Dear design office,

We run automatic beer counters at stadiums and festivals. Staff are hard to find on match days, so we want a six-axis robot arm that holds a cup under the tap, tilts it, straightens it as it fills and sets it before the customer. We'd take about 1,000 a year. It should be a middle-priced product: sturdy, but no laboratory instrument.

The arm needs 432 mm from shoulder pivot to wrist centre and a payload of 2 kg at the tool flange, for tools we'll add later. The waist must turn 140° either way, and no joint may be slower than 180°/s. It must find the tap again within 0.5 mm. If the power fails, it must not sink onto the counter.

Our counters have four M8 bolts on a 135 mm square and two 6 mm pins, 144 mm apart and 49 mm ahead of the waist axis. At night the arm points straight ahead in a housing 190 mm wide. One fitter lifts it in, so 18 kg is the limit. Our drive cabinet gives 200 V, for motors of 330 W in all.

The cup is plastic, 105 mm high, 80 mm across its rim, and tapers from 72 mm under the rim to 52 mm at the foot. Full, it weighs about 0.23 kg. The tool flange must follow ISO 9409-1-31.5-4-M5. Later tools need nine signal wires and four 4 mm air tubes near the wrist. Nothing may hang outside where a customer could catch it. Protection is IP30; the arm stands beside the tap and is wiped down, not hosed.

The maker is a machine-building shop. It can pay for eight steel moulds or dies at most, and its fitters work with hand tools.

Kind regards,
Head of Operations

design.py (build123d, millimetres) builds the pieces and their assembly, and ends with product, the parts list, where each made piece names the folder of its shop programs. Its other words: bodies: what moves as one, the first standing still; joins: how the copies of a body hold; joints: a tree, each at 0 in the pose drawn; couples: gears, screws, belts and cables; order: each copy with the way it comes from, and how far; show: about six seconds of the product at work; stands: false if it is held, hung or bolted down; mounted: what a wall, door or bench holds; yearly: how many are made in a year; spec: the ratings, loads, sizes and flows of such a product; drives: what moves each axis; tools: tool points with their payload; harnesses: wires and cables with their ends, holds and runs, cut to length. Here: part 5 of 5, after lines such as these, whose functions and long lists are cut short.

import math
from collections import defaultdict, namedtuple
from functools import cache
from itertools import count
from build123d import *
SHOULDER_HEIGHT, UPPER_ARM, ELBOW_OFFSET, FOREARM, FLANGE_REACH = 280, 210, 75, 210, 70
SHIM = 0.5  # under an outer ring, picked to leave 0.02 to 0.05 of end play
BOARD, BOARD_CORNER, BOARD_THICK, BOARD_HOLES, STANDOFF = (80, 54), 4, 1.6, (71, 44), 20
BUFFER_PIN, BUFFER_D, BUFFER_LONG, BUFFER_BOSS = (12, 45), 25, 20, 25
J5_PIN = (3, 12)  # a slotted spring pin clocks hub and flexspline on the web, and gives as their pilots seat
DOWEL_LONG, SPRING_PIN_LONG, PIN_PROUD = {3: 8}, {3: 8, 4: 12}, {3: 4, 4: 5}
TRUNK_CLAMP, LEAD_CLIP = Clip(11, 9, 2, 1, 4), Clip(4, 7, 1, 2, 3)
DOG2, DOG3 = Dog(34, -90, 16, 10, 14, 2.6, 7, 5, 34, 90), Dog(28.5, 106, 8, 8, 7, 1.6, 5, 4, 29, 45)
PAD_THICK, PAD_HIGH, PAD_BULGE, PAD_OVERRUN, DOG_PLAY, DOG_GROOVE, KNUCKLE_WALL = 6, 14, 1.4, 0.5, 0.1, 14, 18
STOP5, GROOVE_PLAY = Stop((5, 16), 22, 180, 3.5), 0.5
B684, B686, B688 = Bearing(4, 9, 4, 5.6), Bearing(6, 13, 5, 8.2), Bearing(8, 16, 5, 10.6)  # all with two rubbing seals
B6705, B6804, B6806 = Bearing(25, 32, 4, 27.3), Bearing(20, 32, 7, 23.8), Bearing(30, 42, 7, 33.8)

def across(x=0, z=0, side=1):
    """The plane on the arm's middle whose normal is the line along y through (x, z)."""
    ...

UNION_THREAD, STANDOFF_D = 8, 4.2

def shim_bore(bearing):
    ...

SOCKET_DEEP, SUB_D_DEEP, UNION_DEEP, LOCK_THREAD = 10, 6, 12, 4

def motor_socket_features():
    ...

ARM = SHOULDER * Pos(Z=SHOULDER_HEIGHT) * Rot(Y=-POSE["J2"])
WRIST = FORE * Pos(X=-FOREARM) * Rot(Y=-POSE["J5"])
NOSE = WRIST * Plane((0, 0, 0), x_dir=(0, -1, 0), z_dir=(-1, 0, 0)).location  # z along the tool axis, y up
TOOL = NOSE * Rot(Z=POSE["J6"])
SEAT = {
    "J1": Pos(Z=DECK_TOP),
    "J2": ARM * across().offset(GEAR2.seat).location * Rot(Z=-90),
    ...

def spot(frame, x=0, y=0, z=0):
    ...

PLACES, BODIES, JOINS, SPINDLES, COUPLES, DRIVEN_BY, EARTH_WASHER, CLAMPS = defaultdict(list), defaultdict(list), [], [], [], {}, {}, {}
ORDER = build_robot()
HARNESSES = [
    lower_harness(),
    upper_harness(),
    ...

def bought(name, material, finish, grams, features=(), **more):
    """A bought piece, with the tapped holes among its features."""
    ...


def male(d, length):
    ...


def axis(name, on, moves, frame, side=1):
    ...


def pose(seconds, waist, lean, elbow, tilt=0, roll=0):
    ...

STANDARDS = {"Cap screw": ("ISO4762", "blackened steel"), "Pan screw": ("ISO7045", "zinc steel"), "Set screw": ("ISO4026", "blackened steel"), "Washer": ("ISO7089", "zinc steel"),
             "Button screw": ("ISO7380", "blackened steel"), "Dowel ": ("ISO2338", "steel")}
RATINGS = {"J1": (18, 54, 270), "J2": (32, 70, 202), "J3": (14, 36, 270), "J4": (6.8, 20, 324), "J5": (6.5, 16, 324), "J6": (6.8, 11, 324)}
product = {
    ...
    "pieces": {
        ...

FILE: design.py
        "Bearing 6705 inner ring": bought("sealed ball bearing 6705-2RS, 25 x 32 x 4", "steel", "steel", 3),
        "Bearing 6705 outer ring": bought("sealed ball bearing 6705-2RS, 25 x 32 x 4", "steel", "steel", 4),
        "Bearing 6806 inner ring": bought("sealed ball bearing 6806-2RS, 30 x 42 x 7", "steel", "steel", 9),
        "Bearing 6806 outer ring": bought("sealed ball bearing 6806-2RS, 30 x 42 x 7", "steel", "steel", 17),
        **{name: {"bought": f"ORING {name.split()[-1]}x1"} for name in PLACES if name.startswith("O-ring")},
        **{f"Shim {size.d}": bought(f"shim ring {shim_bore(size)} x {size.d}, {SHIM} nominal, in steps of 0.02", "steel", "steel", grams) for size, grams in ((B684, 0.1), (B686, 0.2), (B6804, 0.9))},
        **{f"Stop pin {d}x{long}": bought(f"hardened dowel pin ISO 8734 {d} m6 x {long}", "bearing steel 100Cr6", "steel", round(0.006 * d * d * long, 1))
           for d, long in (BUFFER_PIN, STOP5.pin)},
        **{f"{joint} stop pad": bought(f"polyurethane buffer pad, 60 Shore D, {dog.pad} x {PAD_HIGH} x {PAD_THICK}", "TPU", "black rubber", dog.pad / 10) for joint, dog in (("J2", DOG2), ("J3", DOG3))},
        **{f"Spring pin {d}x{long}": bought(f"slotted spring pin ISO 8752 {d} x {long}", "spring steel", "blackened steel", round(0.004 * d * d * long, 1)) for d, long in (*SPRING_PIN_LONG.items(), J5_PIN)},
        "Sealing washer": bought("bonded sealing washer M3, steel with NBR lip", "steel", "zinc steel", 0.2),
        "Stop buffer": bought("polyurethane rubber buffer tube, 90 Shore A, 25 x 11.5 x 20", "TPU", "black rubber", 9),
        "Key": bought("parallel key DIN 6885 A 2 x 2 x 6", "steel C45", "steel", 0.2),
        "End washer": bought("hardened shaft end washer 3.2 x 12 x 1", "steel", "blackened steel", 0.8),
        "Toothed washer M4": bought("serrated lock washer DIN 6798 A 4.3", "spring steel", "zinc steel", 0.15),
        "Air coupling": bought("miniature straight push-in union for 4 mm tube", "PBT-GF30", "light grey plastic", 2),
        "Trunk clamp": bought(f"rubber-lined steel P-clip DIN 3016, {TRUNK_CLAMP.bundle} x {TRUNK_CLAMP.wide}", "steel", "zinc steel", 4),
        "Forearm cable clip": bought(f"nylon P-clip, {LEAD_CLIP.bundle} mm", "PA6", "white plastic", 0.2),
        "Motor socket": bought("circular flange receptacle for rear mounting, 45 pins, 500 V 5 A", "aluminium", "aluminium", 85, motor_socket_features()),
        "User socket": bought("D-sub 9 panel socket with solder cups", "steel", "zinc steel", 7),
        "Dust cap": bought("dust cap for a D-sub 9 socket", "TPE", "#a8201a plastic", 1),
        "Screw lock": bought("D-sub screw lock M3", "brass", "chrome", 1, threads=male(3, LOCK_THREAD)),
        "Air union": bought("bulkhead push-in fitting M8x1, 4 mm tube to M5 port", "brass", "chrome", 4, threads=male(UNION_THREAD, UNION_DEEP)),
        "Cell holder": bought("AA cell holder with board pins", "PP", "black plastic", 5),
        "Backup cell": bought("lithium cell ER14505, AA, 3.6 V", "steel", "#5a3c8c plastic", 18),
        "Standoff": {"bought": f"STANDOFF M3x{STANDOFF}"},
        "Dowel": {"bought": "ISO2338 5x12"},
        "Earth screw": {"bought": "ISO4762 M4x12"},
        "Earth nut": {"bought": "ISO4032 M4"},
        "Inspection plug": {"bought": "ISO4762 M4x8", "finish": "#f0f0ec paint"},
        **{name: {"bought": f"{standard} {name.split()[-1]}", "finish": finish} for kind, (standard, finish) in STANDARDS.items() for name in PLACES if name.startswith(kind)},
        "Cup": bought("plastic beer cup, 300 ml", "PP", "clear", 9, prop=True),
        "Beer": bought("beer, 200 ml", "water", "#c47a10 plastic", 205, prop=True),
        "Beer head": bought("head of the beer", "water", "#f4eedc plastic", 15, prop=True),
    },
    "bodies": dict(BODIES),
    "joins": JOINS,
    "joints": [
        axis("J1", "base", "shoulder", SEAT["J1"]),
        axis("J2", "shoulder", "upper arm", ARM * across().location, -1),
        axis("J3", "upper arm", "elbow", ARM * across(0, UPPER_ARM).location, -1),
        axis("J4", "elbow", "forearm", SEAT["J4"]),
        axis("J5", "forearm", "wrist", WRIST * across().location, -1),
        axis("J6", "wrist", "tool", NOSE * Pos(Z=FLANGE_REACH)),
        *SPINDLES,
    ],
    "couples": COUPLES,
    "drives": [{"joint": joint, "by": DRIVEN_BY[joint][:2], "rated": rated, "peak": peak, "speed": speed, "brake": True} for joint, (rated, peak, speed) in RATINGS.items()],
    "tools": [{"on": "Tool flange-1", "at": spot(TOOL, z=FLANGE_REACH), "payload_kg": 2}],
    "order": ORDER,
    "harnesses": HARNESSES,
    "show": [pose(1.2, -28, 5, -16, 35, 10), pose(1.6, -28, 8, -12), pose(1.4, 135, -12, -14), pose(0.8, 135, 22, -36), pose(1.3, 0, 0, 0)],
    "stands": False,
    "mounted": ["Base-1"],
    "spec": {"grams": 15150, "volts": 200, "watts": 330, "ip": 30, "mates": [["Tool flange-1", "PCD 31.5"], ["Base-1", "holes 135"]]},
}
